# Benchtop two-spindle screwdriving machine

**Who needs it**
- Contract assemblers of sensor probes. A worker now drives two small screws per probe by hand, and some are missed or loose.
- They want a machine that sorts loose screws, feeds them itself and drives both at once.

**The work**
- Probe: flange 36 x 14 x 8 mm, with a stem 8 mm in diameter and 56 mm long below it. Later variants have flanges 7 to 10 mm thick.
- Two pan head screws, ISO 7045 M3 x 8, cross recess size 1, 25 mm apart. The cover's holes are 3.4 mm wide and 2.5 mm deep.
- Probes arrive in a row from behind the machine, flange up. The worker takes finished ones out at the front.

**Targets**
- Seating torque up to 1.0 N m, reached on each screw separately.
- Machine time per probe: 5 s at most, handling apart.
- Bench space, cables included: 950 mm wide, 500 mm deep, 1,450 mm high.
- Mass: 50 kg at most; two people set it up.

**Supplies and safety**
- 230 V mains, with 400 W for drives and controls. Shop air at 0.4 to 0.6 MPa.
- Both hands are kept away from the work during the stroke.
- The head must not drop when air or power fails.

**Business**
- 120 machines a year.
- Cost to make: 5,000 euros.
- Built by a small special-machine shop. There is no money for moulds or casting tools, and one fitter builds each machine.

---

## Two screws closer than two drivers

An electric driver with 1.0 N m and its own clutch is about 40 mm wide; the screws are 25 mm apart. That conflict shapes the head.

| Choice | Options | Decision |
|---|---|---|
| Spindle spacing | Drivers side by side at 25 mm: 40 mm bodies overlap by 15 mm. One motor with a gear head: needs two extra clutches, as one screw seats first. Drivers apart, with jointed shafts | Jointed shafts |
| Screw supply | Pick up from a tray: the head needs a sideways axis and time for it in every cycle. Blow through hoses | Blow |
| Head drive | Servo and ball screw: position control that two fixed ends don't need, at a cost that 5,000 euros can't spare. Air cylinder | Air cylinder |
| Frame | Column on the base: an 80 mm column blocks the row of probes. Column hung on a portal | Portal |

The drivers stand 64 mm apart and the bits 25 mm. Each shaft moves in by 19.5 mm over 146 mm of height, so its joints bend 7.6 degrees, and 8.3 with the buffer fully pressed in. At 1.2 N m a cross pin in an 8 mm stub carries 1.2 / 0.008 = 150 N.

A spring buffer of 12 mm in each shaft follows the screw down. Its rate is 2.25 N/mm, and it is fitted 11 mm short of its free length. It presses (11 + 8.7) x 2.25 = 44 N on a screw standing on its thread and (11 + 3.2) x 2.25 = 32 N on a seated one.

## One cylinder, two slides

The noses must reach the work before the bits do. Both carriages run on the same two rails. The driver carriage travels 100 mm and the nose carriage 50 mm. Two rods hang the noses from the driver plate; long springs round them press the noses onto an adjustable stop. No second cylinder is needed.

A stalled cylinder can put 207 N on the work, 60 mm in front of its own axis. The upper guide blocks then take 207 x 0.060 = 12 N m between them. At the beam's face the moment is 207 x 0.149 = 31 N m. Shared by two posts, each on two M8 bolts 40 mm apart, this is below 0.5 kN a bolt.

The portal leaves about 28 mm between chute and beam. Its bolt holes are 11 mm for M8, so it shifts 1.5 mm each way to centre the bits over the nest.

## From loose screws to one in each nose

A vaned drum lifts screws from a hopper and drops them on a slotted track with a 3.42 mm gap, where they hang by their 5.6 mm heads. A brush knocks off those lying wrong, and a vibrator moves the queue. A slider sends one screw to each of two ports in turn. The hose bore is 6 mm and a screw is 10.4 mm long over its head, so it can't turn over on the way. Sprung jaws hold it until the bit pushes it through.

## What each axis needs and gets

| Axis | Needs | Gets |
|---|---|---|
| Driver slide | 2 x 44 N on the screws + 35 N from the hanging springs = 123 N | 32 bore, 12 rod: 691 mm² x 0.3 MPa = 207 N |
| Nose slide | To stay on its stop | Its weight and the springs: 15 N on landing, 35 N with the head down |
| Spindles | 1.0 N m | Clutch up to 1.2 N m; 0.35 N m running at 1,000 rpm |
| Drum | 50 screws of 0.7 g at 76 mm: 0.03 N m | 2 N m, the rest for loosening jams |
| Brush | To flick single screws | 0.4 N m at the crank |
| Escapement | To move one slider 15 mm | 20 N |

At the same pressure a 25 bore cylinder with a 10 rod would give 124 N, with only the head's weight in reserve.

## Pieces without moulds or castings

At 120 a year, plate, bar, profile and sheet cost less than any tool. Sheet comes in few thicknesses, mostly 1.52 and 3.04 mm.

| Pieces | Material | Process and what it asks |
|---|---|---|
| Posts, beam, column | 6063-T6 profile | Sawn, posts and beam also drilled and tapped; the slots take nuts at any height |
| Base, carriages, head plates, fixture | 6061-T6 | Milled from two sides, edge threads in a jig; anodised |
| Cheeks | 6061-T6 | Laser cut |
| Shaft plungers, bit shafts | 42CrMo4 | Turned and drilled soft, induction hardened, ground |
| Nose bodies, jaws | 42CrMo4 | Milled, hardened |
| Gate body and slider | 42CrMo4 | Milled, hardened and ground where screws and slider run |
| Guide tubes; bushes | C45; phosphor bronze | Turned |
| Feeder case | DC01 | Laser cut, bent, powder coated |
| Hopper | 304 | Laser cut, bent, stitch welded |
| Track plates | 420 | Laser cut, hardened, upper edge ground |
| Drum | 6061-T6 | Milled with its vanes, hard anodised |

Bought: drivers, joints, guides, cylinder, valves, gear motors, vibrator, power supply, sensors and touch screen. The controller board is our own.

## Air, current and leads

Air passes a regulator set to 0.3 MPa; the blasts have their own at 0.1 MPa. Without current the slide valve lifts the head. Without air a pilot check valve in the lower line holds it.

Both start buttons, 330 mm apart, lie in series with the slide valve's coil. The stop button drops the drive supply, and only the reset button restores it.

All 230 V parts sit behind a panel in the feeder's left bay. The driver cables climb a duct behind the column and loop to the moving drivers. Feed hoses are bent no tighter than a 50 mm radius. Four plugged cables, two air tubes and two feed hoses join feeder and portal. All of them come off, so the two are carried separately.

## Building it and keeping it running

1. Dowel the fixture to the base.
2. Bolt up the portal; hang the column.
3. Add back plate, rails, nose carriage, shafts, driver carriage, cylinder and drivers.
4. Build the feeder on its floor plate and close the case last.
5. Lower the head into a sample probe's holes, then tighten the posts' bolts.

A feed hose pulls off its barb to clear a jam. Lid and door open by hand, and switches there stop drum and brush.

## Against the brief

| Target | Verdict |
|---|---|
| Two M3 x 8 screws, 25 mm apart | Met in layout; feeding to be tested |
| 1.0 N m on each screw | Met by rating: separate clutches up to 1.2 N m; the bits' hold in the recesses under 32 N is to be tested |
| 5 s per probe | To be tested. Stroke 2 x 0.4 s; 9 turns at 1,000 rpm and 2 at 300 rpm take 0.94 s; two blasts come on top |
| Flanges 7 to 10 mm | Met by the nose stop, 2 mm down and 4 mm up. Above 8 mm the stroke nut and a reed switch are reset too |
| Probes in from behind, out at the front | Way in met; way out is tight (below) and to be tested |
| 950 x 500 x 1,450 mm | Met: about 852 x 450 x 1,285 mm, head up |
| 50 kg, two people | Met by estimate: 42 kg in two units; to be weighed |
| 230 V, 400 W | Met at 24 V: 16.3 A x 24 V = 391 W at most. The power supply's losses come on top and take the mains past 400 W at that peak. The buyer must say whether the limit holds there; if so, the drivers' peak current must be cut |
| Air at 0.4 to 0.6 MPa | Met: regulated to 0.3 MPa |
| Hands away; head doesn't drop | Provided for; reversing time and holding to be tested. A hand at 1.6 m/s (ISO 13855, whose extra 250 mm may be left out only if the buttons' shrouds are adequate) covers the 210 mm from button to work in 0.13 s; if the head reverses more slowly, the buttons must move outward |
| 5,000 euros | Not costed; parts and hours must be priced before release. The air cylinder, bought drivers and tool-free pieces serve it |
| 120 a year, one fitter each | No moulds or casting tools needed; the fitter's hours per machine are still to be worked out |

Open before release:
- A finished probe is lifted 46 mm to come out. Under the raised jaws this leaves 2.6 mm above its screw heads, and 0.6 mm with a 10 mm flange. The next screws must wait until it is out. If that proves too tight, a longer cylinder must lift the noses further.
- The feeder's open door lies back on the handle without a stay. A push of about 28 N there may start to bend the hood for good; this estimate needs a test, and the door a stay, which isn't in the model yet.
- The slider's tongue leaks through about 2 mm² of gaps, which takes some air from each blast. If too little is left, the blast regulator must be set higher.
- The controller's program is still to be written.

design.py (build123d, millimetres) builds the pieces and their assembly, and ends with product, the parts list, where each made piece names the folder of its shop programs. Its other words: bodies: what moves as one, the first standing still; joins: how the copies of a body hold; joints: a tree, each at 0 in the pose drawn; stops: copies that meet at the end of a range; loops: pins that close a linkage; couples: gears, screws, belts and cables; followers: pushed along until they touch; springs: their two ends; cables: drawn only; order: each copy with the way it comes from, and how far; show: about six seconds of the product at work; carries: the load of its use; yearly: how many are made in a year; spec: the ratings, loads, sizes and flows of such a product; drives: what moves each axis; tools: tool points with their payload. Part 1 of 5:

FILE: design.py
"""Two-spindle benchtop screwdriving machine with a blow feeder for M3 screws.

x = 0 is the middle of the portal, y = 0 the line through both bits, z = 0 the bench.
"""
from functools import cache
from math import atan2, cos, degrees, hypot, radians, sin, tan

from build123d import *


X, Y, Z = Vector(1, 0, 0), Vector(0, 1, 0), Vector(0, 0, 1)
CUT = Mode.SUBTRACT
BOTH = (-1, 1)

# Threads, screws and stock
PITCH = {3: 0.5, 4: 0.7, 5: 0.8, 6: 1.0, 8: 1.25}
TAP_DRILL = {3: 2.5, 4: 3.3, 5: 4.2, 6: 5.0, 8: 6.8}
CLEAR = {3: 3.4, 4: 4.5, 5: 5.5, 6: 6.6, 8: 9.0}
COUNTERBORE = {3: (6.2, 3.5), 4: (7.8, 4.5), 5: (9, 5.5), 6: (11, 6.5), 8: (14, 8.5)}
CAP_HEAD = {3: (5.5, 2.5), 4: (7, 3), 5: (8.5, 4), 6: (10, 5), 8: (13, 6)}  # ISO 4762: head, key
BUTTON_HEAD = {3: (5.7, 1.65, 2), 4: (7.6, 2.2, 2.5), 5: (9.5, 2.75, 3), 6: (10.5, 3.3, 4)}  # ISO 7380: head, height, key
G18, G18_PITCH = 9.7, 0.907  # ISO 228 G1/8 air ports
SHEET, THIN_SHEET, STRIP, PLATE = 1.52, 0.91, 3.04, 7.94
BAR_3_8, BAR_1_2, BAR_9_16 = 9.525, 12.7, 14.287  # inch bar, used as it comes
BEND_R = 1.6
CLINCH_HOLE, RIVET_HOLE = 4.2, 3.1
PIN_SEAT = {2.5: 2.48, 3: 2.98, 5: 4.97, 8: 7.97}  # reamed under size, so that an m6 pin is always tight
BUSH_BORE = 8.02  # closes by 0.03 as the bush is pressed in
LOCATOR_L, LOCATOR_DEPTH = 10, 6  # 3 mm dowels, pressed half into a plate
LOCATOR_HOLES = (3, 3.1)  # in a plate's edge: the first dowel of a pair locates it, the second only keeps it from turning

# The work: a flanged probe whose cover takes two M3 x 8 screws through holes of 3.4, 2.5 deep. The parts are pushed down the chute
# in a row from behind, flange on the ledges and stem between the rails. A finished one is lifted 46, tipped 12 degrees forward and drawn out to the front.
WORK_W, WORK_D, WORK_T, STEM_D, WORK_PLAY, COVER_HOLE = 36, 14, 8, 8, 0.1, 2.5  # the stem is 56 long, and breaks the light barrier
SCREW_L, RECESS_FLOOR = 8, 0.7

# Base and portal
BASE_W, BASE_T, BASE_CLIP, BASE_FRONT, FOOT_H = 530, 15, 18, -48, 25
BASE_D = 300  # rear edge
BASE_TOP = FOOT_H + BASE_T
BASE_FEET = [(s * 240, BASE_FRONT + y) for s in BOTH for y in (28, BASE_D - 28)]
CELL = 40  # 40 series profile, slot 8
SLOT_W, SLOT_LIP, SLOT_DEPTH, CORE_D, BOLT_SEAT = 8.2, 4.3, 12.5, 6.8, 16
CAP_T = 3
COLUMN_Y, COLUMN_Z, COLUMN_L = 109, 275, 665
POST_X, POST_L = 130, 312
POST_Y = COLUMN_Y + CELL
BEAM_L, BEAM_Y, BEAM_Z = 2 * POST_X - CELL, POST_Y + CELL / 2, COLUMN_Z + CELL
SLOTS = [s * CELL / 2 for s in BOTH]
BEAM_SLOTS = [BEAM_Z + s for s in SLOTS]
POST_BOLTS = [(s * POST_X, POST_Y + y) for s in BOTH for y in SLOTS]
POST_HOLE, POST_SINK, POST_SEAT, WASHER_T = 11, 19, 10, 1.6  # the portal shifts 1.5 each way, to set the bits over the nest
DUCT_W, DUCT_H, DUCT_L, DUCT_Z, DUCT_WALL, DUCT_PITCH = 40, 25, 548, 395, 1.5, 10.5
DUCT_SCREWS = (34, 274, 514)

# Back plate and guides: MGN15 rails with MGN15H blocks
BACK_W, BACK_T, BACK_Z, BACK_L = 90, 10, 282, 525
BACK_Y, BACK_TOP = COLUMN_Y - BACK_T, BACK_Z + BACK_L
BACK_SCREWS = [(x, z) for x in SLOTS for z in (91, 251, 491)]
BACK_TOP_SCREWS = (-36, -12, 12, 36)
BACK_KEYS, RAIL_LANDS, LAND_H = (106, 476), [(22, 82), (115, 242), (260, 467)], 1  # two dowels run in the column's slot, and both rails butt against lands
RAIL_X, RAIL_Z, RAIL_L, RAIL_W, RAIL_H, RAIL_SEAT = 28, 303, 500, 15, 10, 5.5
RAIL_HOLES = range(10, RAIL_L, 40)
BLOCK_H, BLOCK_PITCH = 16, 25
BLOCK_HOLES = [(a * BLOCK_PITCH / 2, b * BLOCK_PITCH / 2) for a in BOTH for b in BOTH]
CARRIAGE_T, CARRIAGE_BACK = 10, BACK_Y - BLOCK_H
CARRIAGE_Y = CARRIAGE_BACK - CARRIAGE_T
CARRIAGE_MID = CARRIAGE_Y + CARRIAGE_T / 2
CARRIAGE_HOLES = [(s * RAIL_X + x, z) for s in BOTH for x, z in BLOCK_HOLES]
SHELF_SCREWS = (-RAIL_X, 0, RAIL_X)
STOP_D, STOP_H, STOP_SCREWS, PAD_H = 28, 16, (-10, 10), 5
PAD_LIFT, PAD_STUD = 2, 26  # the pad screws 2 down or 4 up, for work 6 to 12 thick

# Cylinder, 32 bore, ISO 15552 mounting
STROKE, NOSE_STROKE = 100, 50
CYLINDER_Y, CYLINDER_W, CYLINDER_L, CYLINDER_CAP, TOP_PLATE_T = 60, 45, 234, 27, 12
CYLINDER_Z = BACK_TOP + TOP_PLATE_T
CYLINDER_BOLTS = [(a * 16.25, b * 16.25) for a in BOTH for b in BOTH]
CYLINDER_PORTS = (CYLINDER_CAP / 2, CYLINDER_L - CYLINDER_CAP / 2)
PISTON_Z, PISTON_T, TOP_BOSS, CYLINDER_BOSS = 57, 20, 11, 30
STROKE_NUT_Z, STROKE_NUT_L = CYLINDER_L + TOP_BOSS + 8, 60
SKIRT_BORE, STROKE_ADJUST = 12.5, 20  # the stroke nut runs down over the plain rod and shortens the stroke

# Driver carriage
DRIVER_X, DRIVER_PLATE_Z, DRIVER_PLATE_T, DRIVER_PLATE_W, DRIVER_PLATE_FRONT = 32, 636, 12, 148, -23
DRIVER_PLATE_TOP = DRIVER_PLATE_Z + DRIVER_PLATE_T
UPPER_H, UPPER_BLOCK_Z = 50, 610
COLLAR_D, COLLAR_H, DRIVER_NOSE_D, COLLAR_PINCH, COLLAR_SEAT, SLIT = 42, 13, 28, -17.5, 5, 1.6
COLLAR_SCREWS = [(s * 9, 15) for s in BOTH]
DRIVER_Z, DRIVER_L, PLUG_L = DRIVER_PLATE_TOP + COLLAR_H, 168, 32
COUPLING_H, COUPLING_SCREWS, FLOAT_L = 12, (-14, 14), 32
HANGER_X, HANGER_Y, HANGER_D, HANGER_HOLE, BUMPER_T = 60, 68, BAR_3_8, 10, 8

# Nose carriage
NOSE_PLATE_Z, NOSE_PLATE_T, NOSE_PLATE_W, NOSE_PLATE_FRONT = 368, 10, 140, 35
NOSE_PLATE_TOP = NOSE_PLATE_Z + NOSE_PLATE_T
LOWER_Z, LOWER_BLOCK_Z = BACK_Z + STOP_H + PAD_LIFT + PAD_H, 345
LOWER_H = NOSE_PLATE_Z - LOWER_Z
KNEE_FRONT, KNEE_SCREW_Y, KNEE_SCREWS, KNEE_SEAT = 37, 47, (-15, 15), 5
CHEEK_SCREWS = [LOWER_H / 2 + s * 12 for s in BOTH]
BIT_X, ARM_W, ARM_H, ARM_FRONT, ARM_PINCH, ARM_SCREWS = 12.5, 23, 15, -19, -13, (48, 66)
ARM_PINS, SHELF_PINS = (39.5, 57), (-20, 20)
TUBE_D, TUBE_Z, TUBE_FLANGE, TUBE_THREAD = 16, NOSE_PLATE_TOP + ARM_H, 4, 8
HANGER_L = DRIVER_PLATE_TOP + STROKE - NOSE_STROKE + BUMPER_T - NOSE_PLATE_TOP

# Jointed shafts
UPPER_JOINT_Z, LOWER_JOINT_Z, YOKE_L, YOKE_PIN, STUB_D, STUB_L = 569, 423, 21, 15, 7.98, 11
SHAFT_L = hypot(DRIVER_X - BIT_X, UPPER_JOINT_Z - LOWER_JOINT_Z)
SHAFT_TILT = degrees(atan2(DRIVER_X - BIT_X, UPPER_JOINT_Z - LOWER_JOINT_Z))
SLEEVE_D, SLEEVE_L, SLEEVE_BORE, SLEEVE_ROOF, SLEEVE_PIN, BUFFER = BAR_9_16, 64, 9.5, 6, 58, 12
PLUNGER_D, BIT_SHAFT_D = 9.44, 7.95  # ground
HEX_AF, HEX_L, BALL_GROOVE = 6.3, 18, (7, 11)  # shank to ISO 1173 E 6.3
BIT_SHAFT_Z, BIT_TIP_Z = 312, 208.5

# Springs: wire, outside, active coils, free length, fitted length
HANGER_SPRING = (1.2, 13.4, 58, 345, DRIVER_PLATE_Z - NOSE_PLATE_TOP)
BUFFER_SPRING = (1.1, 8.9, 14, 46, 35)
JAW_SPRING = (0.45, 3.2, 6, 8, 6)
PLUNGER_TOP = YOKE_L + SLEEVE_ROOF + BUFFER_SPRING[4]
PLUNGER_L = SHAFT_L - YOKE_L - PLUNGER_TOP

# Noses
NOSE_Z, NOSE_L, NOSE_W, NOSE_D, NOSE_WEB, SPOUT_L = 281, 51, 16, 20, 4.5, 10
INLET_ANGLE, INLET_Z, INLET_L, HOSE_D, HOSE_BORE, NIPPLE_L = 25, -38, 46, 8, 6, 12
JAW_Y, JAW_Z, JAW_W, JAW_L, JAW_SPRING_Z, JAW_OPEN = 7.5, -30, 8, 39, 11, 0.9
JAW_GAP, JAW_MOUTH, FLARE_D, FLARE_L, FUNNEL_L, SEAT_ANGLE, JAW_THROAT = 2, NOSE_L + JAW_Z + 2, 7.4, 3, 33.5, 40, 3.2
SEAT_L = (HOSE_BORE - JAW_THROAT) / 2 / tan(radians(SEAT_ANGLE / 2))
FUNNEL = [(FLARE_D, -JAW_MOUTH), (HOSE_BORE, -JAW_MOUTH - FLARE_L), (HOSE_BORE, -FUNNEL_L), (JAW_THROAT, -FUNNEL_L - SEAT_L), (JAW_THROAT, -JAW_L)]

# Fixture
STAND_X, STAND_T, STAND_H, STAND_FRONT, STAND_L, STAND_TOP_T = 29, 10, 64, -24, 152, 8
STAND_Y = STAND_FRONT + STAND_L / 2
STAND_SCREWS = (-56, 56)
UPRIGHT_X, UPRIGHT_T, UPRIGHT_H, UPRIGHT_BACK, UPRIGHT_SCREWS = 21, 8, 63, 122, (14, 90)
UPRIGHT_Z = BASE_TOP + STAND_H + STAND_TOP_T
UPRIGHT_IN, UPRIGHT_OUT = UPRIGHT_X - UPRIGHT_T / 2, UPRIGHT_X + UPRIGHT_T / 2
NEST_Z, NEST_W, NEST_FRONT, NEST_BACK, NEST_H, NEST_FLOOR = UPRIGHT_Z + UPRIGHT_H, 52, -20, 12, 39, 28
NEST_SCREWS, NEST_PLUNGERS, TONGUE = (-12, 5), (9, 20), 14
DETENT_Y, DETENT_X, DETENT_L = 1.5, 3.4, 20  # the balls stand behind the stem's middle, and push it home
NEST_FLARE, NEST_RAMP, RELIEF_D, RELIEF_DEPTH = 2, 0.9, 4.5, 4
NEST_PIN, UPRIGHT_PINS = -3.5, (-4, 108)
SEATED = round(NEST_Z + NEST_FLOOR + WORK_T + RECESS_FLOOR - BIT_TIP_Z, 1)  # how far a seated screw still pushes its buffer in
STANDING = SEATED + SCREW_L - COVER_HOLE  # and one that stands on its thread
CHUTE_ANGLE, CHUTE_L, CHUTE_GAP, LEDGE_X, CHUTE_HOLES = 9, 210, 7, 19, (-85, -20, 20, 85)
LEDGE_Z, CHUTE_H, CHUTE_PANEL = 27.3, 43, 2  # the ledge ends level with the nest's floor
EYE_Z, EYE_T, EYE_SCREWS = 38, 11, (-13, 17)

# Air service unit
REGULATOR = Vector(-198, POST_Y - CELL / 2, 294)
REGULATOR_PORT, BRACKET_SCREWS = -24, (15, 27.5)
VALVE_Z, VALVE_T, VALVE_SCREWS = 240, 22, (12, 52)

# Operator's controls and junction box
START_X, START_Y, START_W, START_H, START_SCREWS, BOX_SEAT = 165, 80, 50, 38, [(-19, -19), (19, 19)], 6
STOP_BOX_Z, STOP_BOX_H, STOP_BOX_SCREWS, STOP_AT, RESET_AT = 294, 78, (6.5, 38), 59, 22
JUNCTION_Z, JUNCTION_H, JUNCTION_T, JUNCTION_SCREWS = 70, 150, 30, (8, 142)
JUNCTION_PORTS = dict(zip(("head", "buttons", "left start", "right start", "amplifier", "stop box", "left ring", "right ring", "lower reed", "upper reed", "slide valve"),
                          [(s * 9, z) for z in range(24, 130, 20) for s in BOTH]))

# Feeder case; its sizes count from the front left corner, on the bench
FEEDER = Vector(-585, -44, 0)
CASE_W, CASE_D, CASE_TOP, CASE_BOTTOM, KNEE_Z, KNEE_R, SLOPE, FLANGE = 300, 308, 306, 20, 215, 12.5, 40, 32
SLOPE_RUN = (CASE_TOP - KNEE_Z) / tan(radians(SLOPE))
SLOPE_L = hypot(SLOPE_RUN, CASE_TOP - KNEE_Z)
FLOOR_TOP, FLOOR_MID = CASE_BOTTOM + PLATE, CASE_BOTTOM + PLATE / 2
CASE_FEET = [(x, y) for x in (22, CASE_W - 22) for y in (18, CASE_D - 24)]
HOOD_NUTS, REAR_NUTS = [(22, 183), (132, 282)], [(CASE_D - 12, 283), (CASE_D - 12, 166)]
FLOOR_SIDE_SCREWS, FLOOR_REAR_SCREWS = (28, 172, CASE_D - 10), (60, 240)
SIDE_SCREWS = HOOD_NUTS + REAR_NUTS + [(y, FLOOR_MID) for y in FLOOR_SIDE_SCREWS]
SEAM = 1
DOOR_T = 2.28  # thicker than the hood, as it is pried at its hinges when it lies open
RECESS_TOP_SCREWS = (88, 108)
STIFFENER_Y, HOOD_STUD = 135, (250, 286)
DOOR_X0, DOOR_X1, DOOR_Z, DOOR_HINGES, DOOR_LEDGE_X = 90, 277, 136, (119, 248), 135
DOOR_X = (DOOR_X0 + DOOR_X1) / 2
DOOR_S = SLOPE_L - 6  # the opening ends a flange's width short of the bend
SCREEN_S, SCREEN_CUT = 81, (130, 76)
LID_X0, LID_X1, LID_Y0, LID_Y1, LID_HINGES, FINGER_HOLE = 111, 269, 174, 260, (138, 242), (143, 216)
KNUCKLE_R, LEAF_T, LEAF_HOLE, LEAF_RIVETS = 2.2, 1.5, 12.5, (-8, 8)
HANDLE_X, HANDLE_Y, HANDLE_SPAN, HANDLE_REACH, GRIP_D, LUG_RIVETS = 197, 158, 112, 29, 13, (-8.5, 8.5)
LATCH_X, LATCH_Z, LATCH_PIVOT, LATCH_RIVETS, KEEPER_RIVETS = 184, 110, 6, [(0, 9), (0, 18)], [(-5, 44), (5, 44)]
RECESS_X0, RECESS_X1, RECESS_D, RECESS_TOP, RECESS_SCREWS = 68, 236, 70, 86, (90, 214)
GAUGE, FRONT_PLUGS = (268, 56), [(21, 65), (52, 65)]
BLAST_KNOB, RECESS_STUD = (120, 56), (84, 46)
MAINS_INLET, MAINS_SWITCH, EARTH_STUD, GLANDS = (28, 50), (26, 82), (47, 82), [(250, 60), (250, 100)]
REAR_PLUGS = {name: (28, 175 + 27 * k) for k, name in enumerate(("left driver", "right driver", "buttons", "head"))}

# Feeder mechanism
TRACK_X, TRACK_Z, TRACK_H, TRACK_Y0, TRACK_Y1, TRACK_GAP = 190, 170, 30, 72.5, 248, 3.42
TRACK_SIDE = TRACK_GAP / 2 + STRIP
TRACK_BOLT_Z, TRACK_SCREWS, LEAD_Y, LEAD_SCREWS = -21, (110, 134), 232, (-8, 8)
VIBRATOR_Y, VIBRATOR_H, CARRIER_W, CARRIER_H, CARRIER_SCREWS = 122, 100, 16, 32, (-28, 28)
VIBRATOR_X = TRACK_X - TRACK_SIDE - CARRIER_W / 2
VIBRATOR_SCREWS = [(a * 14, b * 32) for a in BOTH for b in BOTH]
HOPPER_W, HOPPER_Y, HOPPER_D, HOPPER_H, HOPPER_BACK, HOPPER_SLOPE, HOPPER_BANK = 168, 170, 92, 274, 58, 35, 28
HOPPER_SCREWS = [(s * (HOPPER_W / 2 + 11), y) for s in BOTH for y in (20, 78)]
DRUM_Y, DRUM_Z, DRUM_D, DRUM_L, DRUM_WALL, DRUM_VANES = 231, 140, 160, 26, 4, 10
VANE_R, VANE_RAKE = 59, 40  # raked so that the screws slide off over the track, not before it
OUTLET_R = 47  # more than a screw's length inside the vanes, so that none is nipped on the outlet's edge
VALLEY_Z = DRUM_Z - OUTLET_R + 2
HUB_SCREWS = [(12.5 * cos(radians(a)), 12.5 * sin(radians(a))) for a in (30, 150, 270)]
MOTOR_PLATE_Y, MOTOR_PLATE_FEET = 270, (-22, 22)
DRUM_MOTOR_SCREWS = [(s * 14, z) for s in BOTH for z in (14, -28)]
BRUSH_Z, CRANK_X, CRANK_R, ROCKER_R, LEVER_Y, LEVER_T = 210, 84, 8, 18, 161, 10
BRUSH_PLATE_SCREWS, BRUSH_SCREWS = (-40, 20), (24, 42)
BRUSH_MOTOR_SCREWS = [(a * 11, b * 11) for a in BOTH for b in BOTH]
LINK_L = hypot(TRACK_X - CRANK_X, ROCKER_R - CRANK_R)
LINK_TILT = degrees(atan2(ROCKER_R - CRANK_R, TRACK_X - CRANK_X))
DECK_T, DECK_SCREWS, PILLARS = 8, (112, 263), [(58, 62), (246, 62)]
DECK_TOP = RECESS_TOP + DECK_T
GATE_Y, GATE_STROKE, GATE_X0, GATE_X1, GATE_FRONT, GATE_BACK, GATE_DEPTH = 60, 15, -40, 35, -18, 12, 24
SLIDER_Y, SLIDER_W, SLIDER_H, COVER_T, GATE_STAND_T = -3, 11.6, 8, 6, 10  # the channel ends between the first head and the second
CHANNEL_FRONT, CHANNEL_BACK, SLIDER_PLAY = SLIDER_Y - SLIDER_W / 2, SLIDER_Y + SLIDER_W / 2, 0.03
SHANK_W, SHANK_H, POCKET_R, TONGUE_PLAY, EDGE_RELIEF, ROD_THREAD = 3.4, 9, 3, 0.1, 0.25, 4.5
GATE_SCREWS, GATE_SCREW_Z = [SLIDER_Y + s * 8 for s in BOTH], -14
PORT_MOUTH, PORT_SINK = 8.2, 0.5
COVER_SCREWS = [(x, y) for x in (-33, 28) for y in (-13.5, 7.5)]
MANIFOLD, MANIFOLD_SCREWS = (252, 120), (-32, 32)
GATE_PORTS, GATE_PORT_H, THROTTLE_Z, THROTTLE_L = (-7, -54), 7.5, 9, 17
SWITCH_T, SWITCH_HOLES, SWITCH_LEAD = 10.3, [(-19.1, -7), (3.1, -17.3)], (-10, -15)  # V3 microswitch, 22.2 x 10.3
LID_SWITCH_X, DOOR_SWITCH_X, DOOR_SWITCH_Z, SWITCH_FEET = 260, 232, 146, [(13, 13), (13, 25)]

# Electrical bay, shut off from the mechanism by the board panel
SUPPLY, SUPPLY_L, SUPPLY_SCREWS = (25, 143), 215, (-75, 75)
EARTH_BAR, BAR_H, BAR_SCREWS, BAR_WAYS = (46, 240), 9, (-27, 27), range(-16, 17, 8)
PANEL_X, PANEL_Y, PANEL_SCREWS, GROMMETS, GROMMET_HOLE = 60, 190, [(14, -65), (14, 65)], [(86, 232), (240, 286)], 20
BOARD_W, BOARD_H, BOARD_T, BOARD_Z, STANDOFF_L = 176, 110, 1.6, 212, 8
BOARD_HOLES = [(x, s * 50) for x in (-83, 0, 83) for s in BOTH]
BOARD_PLUGS = {"supply": (-68, -46), "left driver": (-42, -46), "right driver": (-16, -46), "drum": (14, -46), "brush": (28, -46), "vibrator": (40, -46),
               "feeder valves": (58, -46), "head": (-62, 47), "buttons": (-32, 47), "lid switch": (-12, 47), "door switch": (12, 47),
               "track sensor": (26, 47), "line signals": (44, 47), "screen": (66, 47)}


# ---------------------------------------------------------------- features

def block(x0, x1, y0, y1, z0, z1, mode=Mode.ADD):
    with Locations(((x0 + x1) / 2, (y0 + y1) / 2, (z0 + z1) / 2)):
        Box(abs(x1 - x0), abs(y1 - y0), abs(z1 - z0), mode=mode)


def boss(d, start, way, length, mode=Mode.ADD):
    with Locations(Plane(start, z_dir=way)):
        Cylinder(d / 2, length, align=(Align.CENTER, Align.CENTER, Align.MIN), mode=mode)


def hexagon(af, start, way, length, mode=Mode.ADD):
    with BuildSketch(Plane(start, z_dir=way)) as flats:
        RegularPolygon(af / 2, 6, major_radius=False)
    extrude(flats.sketch, length, mode=mode)


def outline(plane, corners):
    """A sketch through corners (a, b), or (a, b, radius) where they are rounded."""
    with BuildSketch(plane) as shape:
        Polygon(*[c[:2] for c in corners], align=None)
        for c in corners:
            if len(c) > 2:
                fillet(shape.vertices().sort_by_distance((c[0], c[1], 0))[0], c[2])
    return shape.sketch


def pad(axis, corners, start, end, mode=Mode.ADD):
    """An outline extruded along "x" (corners in y, z), "y" (x, z), "z" (x, y) or a plane's normal."""
    plane, way = {"x": (Plane.YZ, X), "y": (Plane.XZ, Y), "z": (Plane.XY, Z)}[axis] if isinstance(axis, str) else (axis, axis.z_dir)
    face = outline(Plane(plane.origin + way * start, plane.x_dir, plane.z_dir), corners)
    extrude(face, end - start, dir=way, mode=mode)


def rect(a0, a1, b0, b1, r=0):
    return [(a, b, r) if r else (a, b) for a, b in ((a0, b0), (a1, b0), (a1, b1), (a0, b1))]


def mirrored(half):
    """A whole outline from its right half."""
    return half + [(-c[0], *c[1:]) for c in reversed(half)]


def turned(profile, mode=Mode.ADD):
    """A profile of (diameter, z), revolved about z."""
    revolve(outline(Plane.XZ, [(c[0] / 2, *c[1:]) for c in profile]), Axis.Z, mode=mode)


def folded(line, t=SHEET, r=BEND_R):
    """The section of a sheet that lies to the left of line; a corner may give its own inside radius."""
    ways = [(Vector(*b[:2]) - Vector(*a[:2])).normalized() for a, b in zip(line, line[1:])]
    near, far = [], []
    for point, before, after in zip(line, ways[:1] + ways, ways + ways[-1:]):
        across = Vector(*point[:2]) + Z.cross(before + after) * (t / (1 + before.dot(after)))
        turn, inside = before.cross(after).Z, point[2] if len(point) > 2 else r
        radii = ((), ()) if abs(turn) < 1e-6 else ((inside + t,), (inside,)) if turn > 0 else ((inside,), (inside + t,))
        near.append((*point[:2], *radii[0]))
        far.append((across.X, across.Y, *radii[1]))
    return near + far[::-1]


def holes(d, points, way, depth):
    with Locations(*[Plane(p, z_dir=way) for p in points]):
        Cylinder(d / 2, depth, align=(Align.CENTER, Align.CENTER, Align.MIN), mode=CUT)


def tapped(m, points, way, depth):
    """Blind threads; the drill goes two pitches deeper."""
    holes(m, points, way, depth)
    holes(TAP_DRILL[m], points, way, depth + 2 * PITCH[m])


def counterbored(m, points, way, depth, seat=None):
    holes(CLEAR[m], points, way, depth)
    holes(COUNTERBORE[m][0], points, way, seat or COUNTERBORE[m][1])


def lead_in(d, points, way, size=0.4):
    """A 45 degree chamfer at the mouth of a bore."""
    with Locations(*[Plane(p, z_dir=way) for p in points]):
        Cone(d / 2 + size, d / 2, size, align=(Align.CENTER, Align.CENTER, Align.MIN), mode=CUT)


def on_slope(s, above=0):
    """(y, z) of a point s up the feeder's slope from its knee."""
    a = radians(SLOPE)
    return s * cos(a) - above * sin(a), KNEE_Z + s * sin(a) + above * cos(a)


def on_inlet(s, aside=0):
    """(x, z) of a point s up a nose's inlet from where it meets the bit."""
    a = radians(INLET_ANGLE)
    return s * sin(a) + aside * cos(a), INLET_Z + s * cos(a) - aside * sin(a)


# Frames that several pieces share
SLOPE_FACE = Plane((0, *on_slope(0)), X, (0, -sin(radians(SLOPE)), cos(radians(SLOPE))))
UP_SLOPE = Plane(SLOPE_FACE.origin, X, SLOPE_FACE.y_dir)
SCREEN_FACE = SLOPE_FACE.shift_origin((DOOR_X, *on_slope(SCREEN_S)))
DOOR_AXIS = Vector(0, SLOPE_RUN - KNUCKLE_R * tan(radians(SLOPE / 2)), CASE_TOP + KNUCKLE_R)
DOOR_RIVET_S = SLOPE_L + KNUCKLE_R * tan(radians(SLOPE / 2)) - LEAF_HOLE
LID_AXIS = Vector(0, LID_Y1 - SEAM / 2, CASE_TOP + KNUCKLE_R)
CHUTE = Pos(0, NEST_BACK, NEST_Z) * Rot(CHUTE_ANGLE, 0, 0) * Pos(0, CHUTE_GAP + CHUTE_L / 2, 0)
VALLEY, BANK = Vector(0, -1, tan(radians(HOPPER_SLOPE))), Vector(1, 0, tan(radians(HOPPER_BANK)))  # the hopper floor's rise to the front and to the side
TROUGH = Plane((0, 0, 0), VALLEY, VALLEY.cross(BANK))
HOOD_TOP_RIVETS = ([(x + dx, DOOR_AXIS.Y + LEAF_HOLE) for x in DOOR_HINGES for dx in LEAF_RIVETS]
                   + [(x + dx, LID_AXIS.Y + LEAF_HOLE) for x in LID_HINGES for dx in LEAF_RIVETS]
                   + [(HANDLE_X + s * HANDLE_SPAN / 2, HANDLE_Y + dy) for s in BOTH for dy in LUG_RIVETS])
LID_RIVETS = [(x + dx, LID_AXIS.Y - LEAF_HOLE) for x in LID_HINGES for dx in LEAF_RIVETS]
DOOR_RIVETS = [x + dx for x in DOOR_HINGES for dx in LEAF_RIVETS]


# ---------------------------------------------------------------- base and portal

def make_base():
    half, rear = BASE_W / 2, BASE_FRONT + BASE_D
    with BuildPart() as base:
        pad("z", mirrored([(half - BASE_CLIP, BASE_FRONT), (half, BASE_FRONT + BASE_CLIP), (half, rear - BASE_CLIP), (half - BASE_CLIP, rear)]), 0, BASE_T)
        tapped(6, [(x, y, 0) for x, y in BASE_FEET], Z, 9)
        holes(POST_HOLE, [(x, y, 0) for x, y in POST_BOLTS], Z, BASE_T)
        holes(POST_SINK, [(x, y, 0) for x, y in POST_BOLTS], Z, POST_SEAT)
        holes(4, [(s * START_X + x, START_Y + y, 0) for s in BOTH for x, y in START_SCREWS], Z, BASE_T)
        counterbored(6, [(s * STAND_X, STAND_Y + y, 0) for s in BOTH for y in STAND_SCREWS], Z, BASE_T)
        holes(PIN_SEAT[5], [(s * STAND_X, STAND_Y, 0) for s in BOTH], Z, BASE_T)  # dowels of the fixture
    return base.part


def profile_section():
    """Outline and hollows of the 40 x 80 profile, its long side first."""
    slot = [(-SLOT_W / 2, 0), (-SLOT_W / 2, SLOT_LIP), (-10, SLOT_LIP), (-10, 7), (-4.5, SLOT_DEPTH)]
    slot += [(-along, depth) for along, depth in reversed(slot)]
    a, b, corner = CELL, CELL / 2, 1.2
    half = [(corner - a, -b), *[(x + along, depth - b) for x in SLOTS for along, depth in slot], (a - corner, -b),
            (a, corner - b), *[(a - depth, along) for along, depth in slot], (a, b - corner)]
    middle = mirrored([(7.5, -17.5), (7.5, -12), (11.5, -6), (11.5, 6), (7.5, 12), (7.5, 17.5)])
    corners = [rect(i * 32.3, i * 37.7, j * 12.3, j * 17.7) for i in BOTH for j in BOTH]
    return half + [(-u, -v) for u, v in half], [middle, *corners]


def profile(length):
    rim, hollows = profile_section()
    pad("z", rim, 0, length)
    for hollow in hollows:
        pad("z", hollow, 0, length, CUT)
    holes(CORE_D, [(x, 0, 0) for x in SLOTS], Z, length)


def post(side):
    """The beam's bolts go in from the outer face, through the rear slot."""
    with BuildPart() as upright:
        profile(POST_L)
        holes(8, [(x, 0, 0) for x in SLOTS], Z, 22)
        counterbored(8, [(CELL / 2, -side * CELL / 2, z - BASE_TOP) for z in BEAM_SLOTS], Y * side, CELL - SLOT_LIP, BOLT_SEAT)
    return upright.part


def make_left_post():
    return post(-1)


def make_right_post():
    return post(1)


def make_beam():
    with BuildPart() as beam:
        profile(BEAM_L)
        holes(8, [(x, 0, 0) for x in SLOTS], Z, 24)
        holes(8, [(x, 0, BEAM_L) for x in SLOTS], -Z, 24)
        counterbored(8, [(x, -CELL / 2, BEAM_L / 2 + z) for x in SLOTS for z in SLOTS], Y, CELL - SLOT_LIP, BOLT_SEAT)  # the column's bolts, from behind
    return beam.part


def make_column():
    with BuildPart() as column:
        profile(COLUMN_L)
    return column.part


def make_back_plate():
    with BuildPart() as plate:
        block(-BACK_W / 2, BACK_W / 2, 0, BACK_T, 0, BACK_L)
        for z0, z1 in RAIL_LANDS:
            block(RAIL_W / 2 - RAIL_X, RAIL_X - RAIL_W / 2, -LAND_H, 0, z0, z1)
        counterbored(5, [(x, 0, z) for x, z in BACK_SCREWS], Y, BACK_T)
        holes(PIN_SEAT[8], [(SLOTS[1], 0, z) for z in BACK_KEYS], Y, BACK_T)
        holes(3, [(s * RAIL_X, 0, RAIL_Z - BACK_Z + z) for s in BOTH for z in RAIL_HOLES], Y, BACK_T)
        holes(5, [(x, 0, STOP_H / 2) for x in STOP_SCREWS], Y, BACK_T)
        tapped(5, [(x, BACK_T / 2, BACK_L) for x in BACK_TOP_SCREWS], -Z, 12)
    return plate.part


def make_cylinder_plate():
    with BuildPart() as plate:
        pad("z", mirrored([(BACK_W / 2 - 12, -25), (BACK_W / 2, -13), (BACK_W / 2, COLUMN_Y - CYLINDER_Y)]), 0, TOP_PLATE_T)
        holes(CYLINDER_BOSS + 0.2, [(0, 0, 0)], Z, TOP_PLATE_T)
        lead_in(CYLINDER_BOSS + 0.2, [(0, 0, TOP_PLATE_T)], -Z)
        counterbored(6, [(x, y, 0) for x, y in CYLINDER_BOLTS], Z, TOP_PLATE_T)  # ISO 15552, bore 32
        counterbored(5, [(x, BACK_Y + BACK_T / 2 - CYLINDER_Y, TOP_PLATE_T) for x in BACK_TOP_SCREWS], -Z, TOP_PLATE_T)
    return plate.part


def make_stop_block():
    with BuildPart() as stop:
        block(-18, 18, -STOP_D, 0, 0, STOP_H)
        counterbored(5, [(x, -STOP_D, STOP_H / 2) for x in STOP_SCREWS], Y, STOP_D)
        holes(6, [(0, CARRIAGE_MID - BACK_Y, 0)], Z, STOP_H)
    return stop.part


def make_regulator_bracket():
    reach = -POST_X - CELL / 2 - REGULATOR.X
    with BuildPart() as bracket:
        pad("y", folded([(-20, 0), (reach, 0), (reach, 33.5)], STRIP, 2), -19.5, 19.5)
        holes(30.5, [(0, 0, 0)], Z, STRIP)
        holes(CLEAR[5], [(reach, 0, z) for z in BRACKET_SCREWS], -X, STRIP)
    return bracket.part


# ---------------------------------------------------------------- carriages

def carriage(height, block_z):
    block(-BACK_W / 2, BACK_W / 2, 0, CARRIAGE_T, 0, height)
    counterbored(3, [(x, 0, block_z + z) for x, z in CARRIAGE_HOLES], Y, CARRIAGE_T)  # MGN15H, 25 x 25
    tapped(5, [(x, CARRIAGE_T / 2, height) for x in SHELF_SCREWS], -Z, 13)


def make_upper_carriage():
    with BuildPart() as plate:
        carriage(UPPER_H, UPPER_BLOCK_Z - DRIVER_PLATE_Z + UPPER_H)
    return plate.part


def make_lower_carriage():
    with BuildPart() as plate:
        carriage(LOWER_H, LOWER_BLOCK_Z - LOWER_Z)
        holes(5, [(x, 0, LOWER_BLOCK_Z - LOWER_Z) for x in KNEE_SCREWS], Y, CARRIAGE_T)
        for d, x in zip(LOCATOR_HOLES, SHELF_PINS):
            holes(d, [(x, CARRIAGE_T / 2, LOWER_H)], -Z, LOCATOR_DEPTH)
        for s in BOTH:
            tapped(4, [(s * BACK_W / 2, CARRIAGE_T / 2, z) for z in CHEEK_SCREWS], X * -s, 10)
    return plate.part


def make_driver_plate():
    half, t = DRIVER_PLATE_W / 2, DRIVER_PLATE_T
    with BuildPart() as plate:
        pad("z", mirrored([(half - 8, DRIVER_PLATE_FRONT), (half, DRIVER_PLATE_FRONT + 8), (half, CARRIAGE_BACK)]), 0, t)
        holes(DRIVER_NOSE_D + 0.4, [(s * DRIVER_X, 0, 0) for s in BOTH], Z, t)
        holes(CLEAR[3], [(s * DRIVER_X + x, y, 0) for s in BOTH for x, y in COLLAR_SCREWS], Z, t)
        holes(HANGER_HOLE, [(s * HANGER_X, HANGER_Y, 0) for s in BOTH], Z, t)
        lead_in(HANGER_HOLE, [(s * HANGER_X, HANGER_Y, 0) for s in BOTH], Z, 0.3)
        holes(CLEAR[5], [(x, CYLINDER_Y, 0) for x in COUPLING_SCREWS], Z, t)
        counterbored(5, [(x, CARRIAGE_MID, t) for x in SHELF_SCREWS], -Z, t)
    return plate.part


def make_coupling_block():
    with BuildPart() as coupling:
        pad("z", rect(-20, 20, -12.5, 12.5, 2), 0, COUPLING_H)
        holes(10, [(0, 0, 0)], Z, COUPLING_H)  # M10 x 1.25
        holes(5, [(x, 0, 0) for x in COUPLING_SCREWS], Z, COUPLING_H)
    return coupling.part


def make_driver_collar():
    r, pinch = COLLAR_D / 2, (0, COLLAR_PINCH, COLLAR_H / 2)
    with BuildPart() as collar:
        boss(COLLAR_D, (0, 0, 0), Z, COLLAR_H)
        holes(DRIVER_NOSE_D, [(0, 0, 0)], Z, COLLAR_H)
        lead_in(DRIVER_NOSE_D, [(0, 0, 0)], Z)
        lead_in(DRIVER_NOSE_D, [(0, 0, COLLAR_H)], -Z)
        holes(3, [(x, y, 0) for x, y in COLLAR_SCREWS], Z, COLLAR_H)
        block(-SLIT / 2, SLIT / 2, -r, 0, 0, COLLAR_H, CUT)
        holes(3, [pinch], X, r)
        counterbored(3, [Vector(pinch) - X * r], X, r, r - COLLAR_SEAT)
    return collar.part


def make_nose_plate():
    half, t = NOSE_PLATE_W / 2, NOSE_PLATE_T
    with BuildPart() as plate:
        pad("z", mirrored([(half - 6, NOSE_PLATE_FRONT), (half, NOSE_PLATE_FRONT + 6), (half, CARRIAGE_BACK)]), 0, t)
        holes(8, [(s * HANGER_X, HANGER_Y, 0) for s in BOTH], Z, t)
        holes(5, [(s * BIT_X, y, 0) for s in BOTH for y in ARM_SCREWS], Z, t)
        holes(PIN_SEAT[3], [(s * BIT_X, y, 0) for s in BOTH for y in ARM_PINS] + [(x, CARRIAGE_MID, 0) for x in SHELF_PINS], Z, t)
        counterbored(5, [(x, CARRIAGE_MID, t) for x in SHELF_SCREWS] + [(s * RAIL_X, KNEE_SCREW_Y, t) for s in BOTH], -Z, t)
    return plate.part


def make_knee_block():
    depth = CARRIAGE_Y - KNEE_FRONT
    with BuildPart() as knee:
        block(-BACK_W / 2, BACK_W / 2, 0, depth, 0, LOWER_H)
        counterbored(5, [(x, 0, LOWER_BLOCK_Z - LOWER_Z) for x in KNEE_SCREWS], Y, depth, KNEE_SEAT)
        tapped(5, [(s * RAIL_X, KNEE_SCREW_Y - KNEE_FRONT, LOWER_H) for s in BOTH], -Z, 13)
        for s in BOTH:
            tapped(6, [(s * BACK_W / 2, KNEE_SCREW_Y - KNEE_FRONT, z) for z in CHEEK_SCREWS], X * -s, 10)
    return knee.part


def make_cheek():
    with BuildPart() as cheek:
        pad("x", rect(0, BACK_Y - 6 - KNEE_FRONT, 0, LOWER_H, 2), -PLATE / 2, PLATE / 2)
        holes(CLEAR[6], [(-PLATE / 2, KNEE_SCREW_Y - KNEE_FRONT, z) for z in CHEEK_SCREWS], X, PLATE)
        holes(CLEAR[4], [(-PLATE / 2, CARRIAGE_MID - KNEE_FRONT, z) for z in CHEEK_SCREWS], X, PLATE)
    return cheek.part


def make_nose_arm():
    half = ARM_W / 2
    with BuildPart() as arm:
        pad("z", rect(-half, half, ARM_FRONT, CARRIAGE_Y, 1), 0, ARM_H)
        holes(TUBE_D, [(0, 0, 0)], Z, ARM_H)
        lead_in(TUBE_D, [(0, 0, 0)], Z)
        lead_in(TUBE_D, [(0, 0, ARM_H)], -Z)
        holes(CLEAR[5], [(0, y, 0) for y in ARM_SCREWS], Z, ARM_H)
        holes(3, [(0, y, 0) for y in ARM_PINS], Z, ARM_H)
        block(-SLIT / 2, SLIT / 2, ARM_FRONT, 0, 0, ARM_H, CUT)
        holes(4, [(0, ARM_PINCH, ARM_H / 2)], X, half)
        counterbored(4, [(-half, ARM_PINCH, ARM_H / 2)], X, half)
    return arm.part


def make_hanging_rod():
    with BuildPart() as hanger:
        turned([(0, -10), (6.4, -10), (8, -9.2), (8, -2), (6.2, -2), (6.2, 0), (HANGER_D, 0),
                (HANGER_D, HANGER_L - 0.5), (HANGER_D - 1, HANGER_L), (0, HANGER_L)])
        tapped(6, [(0, 0, HANGER_L)], -Z, 13)
        cross_hole(20)  # for the tommy bar that tightens it
    return hanger.part


def coil(wire, outer, coils, free, fitted):
    with BuildPart() as spring:
        boss(outer, (0, 0, 0), Z, fitted)
        holes(outer - 2 * wire, [(0, 0, 0)], Z, fitted)
    return spring.part


def make_hanger_spring():
    return coil(*HANGER_SPRING)


def make_buffer_spring():
    return coil(*BUFFER_SPRING)


def make_jaw_spring():
    return coil(*JAW_SPRING)


# ---------------------------------------------------------------- spindles and noses

def cross_hole(z, d=3):
    holes(d, [(0, -10, z)], Y, 20)


def make_drive_adapter():
    """A hexagon for the driver's chuck, with the groove for its ball, and a stub for the joint."""
    with BuildPart() as adapter:
        turned([(0, -STUB_L), (STUB_D - 1, -STUB_L), (STUB_D, 0.5 - STUB_L), (STUB_D, 0), (0, 0)])
        hexagon(HEX_AF, (0, 0, 0), Z, HEX_L)
        turned(rect(4.8, 10, *BALL_GROOVE), CUT)
        cross_hole(YOKE_PIN - YOKE_L)
    return adapter.part


def make_shaft_sleeve():
    with BuildPart() as sleeve:
        turned([(0, STUB_L), (STUB_D - 1, STUB_L), (STUB_D, STUB_L - 0.5), (STUB_D, 0), (SLEEVE_D - 1, 0), (SLEEVE_D, -0.5),
                (SLEEVE_D, 0.5 - SLEEVE_L), (SLEEVE_D - 1, -SLEEVE_L), (0, -SLEEVE_L)])
        holes(SLEEVE_BORE - 0.2, [(0, 0, -SLEEVE_L)], Z, SLEEVE_L - SLEEVE_ROOF)
        holes(SLEEVE_BORE, [(0, 0, -SLEEVE_L)], Z, 40)
        lead_in(SLEEVE_BORE, [(0, 0, -SLEEVE_L)], Z)
        cross_hole(YOKE_L - YOKE_PIN)
        with BuildSketch(Plane.XZ):
            with Locations((0, BUFFER / 2 - SLEEVE_PIN)):
                SlotOverall(BUFFER + 3, 3.1, rotation=90)
        extrude(amount=SLEEVE_D, both=True, mode=CUT)
    return sleeve.part


def make_shaft_plunger(d=PLUNGER_D):
    end = -PLUNGER_L - STUB_L
    with BuildPart() as plunger:
        turned([(0, 0), (d - 0.8, 0), (d, -0.4), (d, -PLUNGER_L), (STUB_D, -PLUNGER_L), (STUB_D, end + 0.5), (STUB_D - 1, end), (0, end)])
        cross_hole(PLUNGER_TOP - YOKE_L - SLEEVE_PIN, PIN_SEAT[3])
        cross_hole(YOKE_PIN - YOKE_L - PLUNGER_L)
    return plunger.part


def make_bit_shaft(d=BIT_SHAFT_D):
    edge, top = 0.5 + (d - BIT_SHAFT_D) / 2, LOWER_JOINT_Z - YOKE_L + STUB_L - BIT_SHAFT_Z
    with BuildPart() as shaft:
        turned([(0, 0), (d - 2 * edge, 0), (d, edge), (d, top - edge), (d - 2 * edge, top), (0, top)])
        tapped(4, [(0, 0, 0)], Z, 9)
        cross_hole(LOWER_JOINT_Z - YOKE_PIN - BIT_SHAFT_Z)
    return shaft.part


def make_guide_tube():
    d, foot = TUBE_D - 0.02, NOSE_Z - TUBE_Z
    end = foot - TUBE_THREAD
    with BuildPart() as tube:
        turned([(0, TUBE_FLANGE), (19, TUBE_FLANGE), (20, TUBE_FLANGE - 0.5), (20, 0), (d, 0), (d, foot + 0.5), (d - 1, foot),
                (10.6, foot), (10.6, foot - 2), (12, foot - 2), (12, end + 0.7), (10.6, end), (0, end)])  # M12 x 1
        turned([(0, TUBE_FLANGE), (9.8, TUBE_FLANGE), (9.8, -84), (0, -85.8)], CUT)
        holes(10, [(0, 0, TUBE_FLANGE)], -Z, 31)
        holes(6.8, [(0, 0, end)], Z, 40)
        holes(7, [(0, 0, end)], Z, 11)
        lead_in(10, [(0, 0, TUBE_FLANGE)], -Z)
        lead_in(7, [(0, 0, end)], Z)
    return tube.part


def bush(bore, seat, length):
    """Bronze, 0.04 tight in its seat"""
    d = seat + 0.04
    with BuildPart() as sleeve:
        turned([(bore, 0), (d - 0.6, 0), (d, 0.6), (d, length), (bore + 0.6, length), (bore, length - 0.3)])
    return sleeve.part


def make_shaft_bush():
    return bush(BUSH_BORE, 10, 30)


def make_bit_bush():
    return bush(4.1, 7, 10)


def make_brush_bush():
    return bush(BUSH_BORE, 12, 14)


def make_nose_body():
    """Below the inlet, a straight bore longer than the screw turns it upright before it reaches the jaws."""
    w, d = NOSE_W / 2, NOSE_D / 2
    mouth, down = Vector(on_inlet(INLET_L)[0], 0, on_inlet(INLET_L)[1]), -Z.rotate(Axis.Y, INLET_ANGLE)
    with BuildPart() as nose:
        pad("y", [(-w, 0), (-w, INLET_Z), (-NOSE_WEB, -NOSE_L), (NOSE_WEB, -NOSE_L), (6, SPOUT_L + 1 - NOSE_L, 3.5), on_inlet(INLET_L, 6), on_inlet(INLET_L, -6), (11, 0, 3.5)], -d, d)
        for s in BOTH:
            block(w, 30, s * 6, s * d, -NOSE_L, 10, CUT)
            block(-w, w, s * NOSE_WEB, s * d, -NOSE_L, SPOUT_L - NOSE_L, CUT)
            pad("y", rect(-JAW_W / 2 - 0.05, JAW_W / 2 + 0.05, -NOSE_L - 5, JAW_Z + 17, 1.7), s * NOSE_WEB, s * d, CUT)
            holes(3.6, [(0, s * NOSE_WEB, JAW_Z + JAW_SPRING_Z)], Y * -s, 1)
        holes(PIN_SEAT[2.5], [(-w, s * JAW_Y, JAW_Z) for s in BOTH], X, NOSE_W)
        holes(12, [(0, 0, 0)], -Z, TUBE_THREAD + 1.5)  # M12 x 1
        holes(11, [(0, 0, 0)], -Z, TUBE_THREAD + 3.5)
        holes(4.5, [(0, 0, 0)], -Z, NOSE_L)
        holes(HOSE_BORE + 0.2, [(0, 0, -NOSE_L)], Z, 26)
        holes(HOSE_BORE, [mouth], down, INLET_L)
        holes(HOSE_D, [mouth], down, 10)
        with Locations(Plane(mouth + down * 10, z_dir=down)):  # the drill's point
            Cone(HOSE_D / 2, HOSE_BORE / 2, 0.5, align=(Align.CENTER, Align.CENTER, Align.MIN), mode=CUT)
    return nose.part


def make_hose_nipple():
    """Bonded into its socket; the feed hose is pushed over the barb, and pulls off to clear a jam."""
    with BuildPart() as nipple:
        turned([(HOSE_BORE, -9.8), (7.3, -9.8), (HOSE_D - 0.05, -9.4), (HOSE_D - 0.05, 0), (10, 0), (10, 2), (7, 2), (7, NIPPLE_L - 3),
                (7.5, NIPPLE_L - 3), (7, NIPPLE_L), (HOSE_BORE + 0.4, NIPPLE_L), (HOSE_BORE, NIPPLE_L - 0.2)])
    return nipple.part


def make_jaw():
    """Part of a funnel on a lever; the origin is its pin. The jaws shut with a gap, so that the head bears on their flanks and wedges them open.
    A held screw sticks out 3, and is 2 deep in the work's hole before they let go."""
    face, heel = JAW_GAP / 2 - JAW_Y, NOSE_WEB + 0.02 - JAW_Y
    with BuildPart() as jaw:
        pad("x", [(face, -JAW_L), (face, -JAW_MOUTH), (heel, -JAW_MOUTH, 1.7), (heel, -8), (-2.6, 4), (1, 6.5, 1.7), (1, 15), (4, 15), (4, -12), (-4.5, -JAW_L)], -JAW_W / 2, JAW_W / 2)
        holes(2.6, [(-JAW_W / 2, 0, 0)], X, JAW_W)
        holes(3.6, [(0, 1, JAW_SPRING_Z)], Y, 1.5)
        run_out = (FLARE_D + (FLARE_D - HOSE_BORE) / FLARE_L, 1 - JAW_MOUTH)
        section = [(d / 2, z) for d, z in [(0, run_out[1]), run_out, *FUNNEL[1:], (0, -JAW_L)]]
        revolve(outline(Plane.XZ.offset(JAW_Y), section), Axis((0, -JAW_Y, 0), Z), mode=CUT)
    return jaw.part


# ---------------------------------------------------------------- fixture

def make_stand_side():
    with BuildPart() as side:
        block(-STAND_T / 2, STAND_T / 2, -STAND_L / 2, STAND_L / 2, 0, STAND_H)
        tapped(6, [(0, y, 0) for y in STAND_SCREWS], Z, 14)
        holes(5, [(0, 0, 0)], Z, 12)
        tapped(4, [(0, y, STAND_H) for y in STAND_SCREWS], -Z, 10)
        holes(3, [(0, 0, STAND_H)], -Z, LOCATOR_DEPTH)
    return side.part


def make_stand_top():
    half = STAND_X + STAND_T / 2
    with BuildPart() as top:
        block(-half, half, -STAND_L / 2, STAND_L / 2, 0, STAND_TOP_T)
        counterbored(4, [(s * STAND_X, y, STAND_TOP_T) for s in BOTH for y in STAND_SCREWS], -Z, STAND_TOP_T)
        counterbored(4, [(s * UPRIGHT_X, y - STAND_Y, 0) for s in BOTH for y in UPRIGHT_SCREWS], Z, STAND_TOP_T)
        holes(PIN_SEAT[3], [(s * STAND_X, 0, 0) for s in BOTH] + [(s * UPRIGHT_X, y - STAND_Y, 0) for s in BOTH for y in UPRIGHT_PINS], Z, STAND_TOP_T)
    return top.part

def make_upright():
    x, rise = -UPRIGHT_T / 2, (UPRIGHT_BACK - NEST_BACK) * tan(radians(CHUTE_ANGLE))
    with BuildPart() as upright:
        pad("x", [(NEST_FRONT, 0), (UPRIGHT_BACK, 0), (UPRIGHT_BACK, UPRIGHT_H + rise), (NEST_BACK, UPRIGHT_H), (NEST_FRONT, UPRIGHT_H)], x, -x)
        holes(CLEAR[4], [(x, y, UPRIGHT_H - TONGUE / 2) for y in NEST_SCREWS], X, UPRIGHT_T)
        holes(CLEAR[4], [(CHUTE * Pos(x, y, -TONGUE / 2)).position - Z * UPRIGHT_Z for y in CHUTE_HOLES[:2]], X, UPRIGHT_T)
        holes(3, [(x, y, EYE_Z) for y in EYE_SCREWS], X, UPRIGHT_T)
        holes(CLEAR[4], [(x, 0, EYE_Z)], X, UPRIGHT_T)  # the light barrier looks through here
        tapped(4, [(0, y, 0) for y in UPRIGHT_SCREWS], Z, 10)
        for d, y in zip(LOCATOR_HOLES, UPRIGHT_PINS):
            holes(d, [(0, y, 0)], Z, LOCATOR_DEPTH)
        holes(PIN_SEAT[3], [(x, NEST_PIN, UPRIGHT_H - TONGUE / 2)], X, UPRIGHT_T)
    return upright.part


def make_chute_rail():
    """The work's flange slides on the ledge, and its stem hangs between the two rails."""
    end = CHUTE_L / 2
    with BuildPart() as rail:
        pad("y", [(5, -TONGUE), (UPRIGHT_IN, -TONGUE), (UPRIGHT_IN, 0), (UPRIGHT_OUT, 0), (UPRIGHT_OUT, CHUTE_H), (LEDGE_X, CHUTE_H), (LEDGE_X, LEDGE_Z), (5, LEDGE_Z)], -end, end)
        for s in BOTH:
            pad("x", [(s * (end - 2), LEDGE_Z), (s * end, LEDGE_Z), (s * end, LEDGE_Z - 0.5)], 0, LEDGE_X, CUT)
        pad("x", rect(24 - end, end - 24, 5, CHUTE_H - 9, 4.2), UPRIGHT_OUT - CHUTE_PANEL, UPRIGHT_OUT, CUT)
        holes(4, [(0, y, -TONGUE / 2) for y in CHUTE_HOLES], X, UPRIGHT_IN)
    return rail.part


def make_nest(ramp=True):
    half, side, end, stem = NEST_W / 2, WORK_W / 2 + WORK_PLAY, WORK_D / 2 + WORK_PLAY, STEM_D / 2 + 2 * WORK_PLAY
    with BuildPart() as nest:
        pad("z", mirrored([(half - 2, NEST_FRONT), (half, NEST_FRONT + 2), (half, NEST_BACK)]), 0, NEST_H)
        block(-UPRIGHT_IN, UPRIGHT_IN, NEST_FRONT, NEST_BACK, -TONGUE, 0)
        pad("z", mirrored([(side, -end, 2.5), (side, end), (side + NEST_FLARE, NEST_BACK)]), NEST_FLOOR, NEST_H, CUT)
        if ramp:  # it lifts the flange's front edge on to the floor
            with BuildPart(mode=CUT):
                pad("x", [(end, NEST_FLOOR), (NEST_BACK, NEST_FLOOR), (NEST_BACK, NEST_FLOOR - NEST_RAMP)], -half, half)
                pad("z", mirrored([(side, end), (side + NEST_FLARE, NEST_BACK)]), 0, NEST_H, Mode.INTERSECT)
        pad("z", mirrored([(stem, -stem, stem - 0.1), (stem, stem), (stem + NEST_FLARE, NEST_BACK)]), -TONGUE, NEST_FLOOR, CUT)
        block(-1.7, 1.7, NEST_FRONT, 0, NEST_FLOOR, NEST_H, CUT)
        holes(RELIEF_D, [(s * BIT_X, 0, NEST_FLOOR) for s in BOTH], -Z, RELIEF_DEPTH)  # for the screws' tips
        holes(5, [(-half, DETENT_Y, z) for z in NEST_PLUNGERS], X, NEST_W)
        for s in BOTH:
            tapped(4, [(s * UPRIGHT_IN, y, -TONGUE / 2) for y in NEST_SCREWS], X * -s, 9.2)
            holes(3, [(s * UPRIGHT_IN, NEST_PIN, -TONGUE / 2)], X * -s, LOCATOR_DEPTH)
    return nest.part


# ---------------------------------------------------------------- feeder case

def make_feeder_floor():
    x0, x1, y1 = RECESS_X0 - 2, RECESS_X1 + 2, RECESS_D + SHEET
    left, right, rear = SHEET, CASE_W - SHEET, CASE_D - SHEET
    with BuildPart() as floor:
        pad("z", [(left, SHEET, 3), (x0, SHEET), (x0, y1, 2), (x1, y1, 2), (x1, SHEET, 3), (right, SHEET, 3), (right, rear, 3), (left, rear, 3)], 0, PLATE)
        holes(6, [(x, y, 0) for x, y in CASE_FEET], Z, PLATE)
        holes(CLEAR[4], [(x, y, 0) for x, y in PILLARS] + [(VIBRATOR_X + x, VIBRATOR_Y + y, 0) for x, y in VIBRATOR_SCREWS]
              + [(TRACK_X + x, MOTOR_PLATE_Y + DECK_T / 2, 0) for x in MOTOR_PLATE_FEET], Z, PLATE)
        holes(CLEAR[3], [(SUPPLY[0], SUPPLY[1] + y, 0) for y in SUPPLY_SCREWS], Z, PLATE)
        holes(4, [(TRACK_X + x, HOPPER_Y + y, 0) for x, y in HOPPER_SCREWS] + [(PANEL_X + x, PANEL_Y + y, 0) for x, y in PANEL_SCREWS]
              + [(MANIFOLD[0], MANIFOLD[1] + y, 0) for y in MANIFOLD_SCREWS] + [(EARTH_BAR[0], EARTH_BAR[1] + y, 0) for y in BAR_SCREWS], Z, PLATE)
        tapped(3, [(left, y, PLATE / 2) for y in FLOOR_SIDE_SCREWS], X, 6)
        tapped(3, [(right, y, PLATE / 2) for y in FLOOR_SIDE_SCREWS], -X, 6)
        tapped(3, [(x, rear, PLATE / 2) for x in FLOOR_REAR_SCREWS], -Y, 6)
        tapped(3, [(x, y1, PLATE / 2) for x in RECESS_SCREWS], Y, 6)
    return floor.part


def side_flanges(plane, spans, depth=FLANGE, left=SHEET, right=CASE_W - SHEET, t=SHEET):
    """Turns in both edges of a face of the case. The plane's y points inward; spans: the left and the right flange along its normal."""
    pad(plane, folded([(left, depth), (left, 0), (left + 6, 0)], t), *spans[0])
    pad(plane, folded([(right - 6, 0), (right, 0), (right, depth)], t), *spans[1])
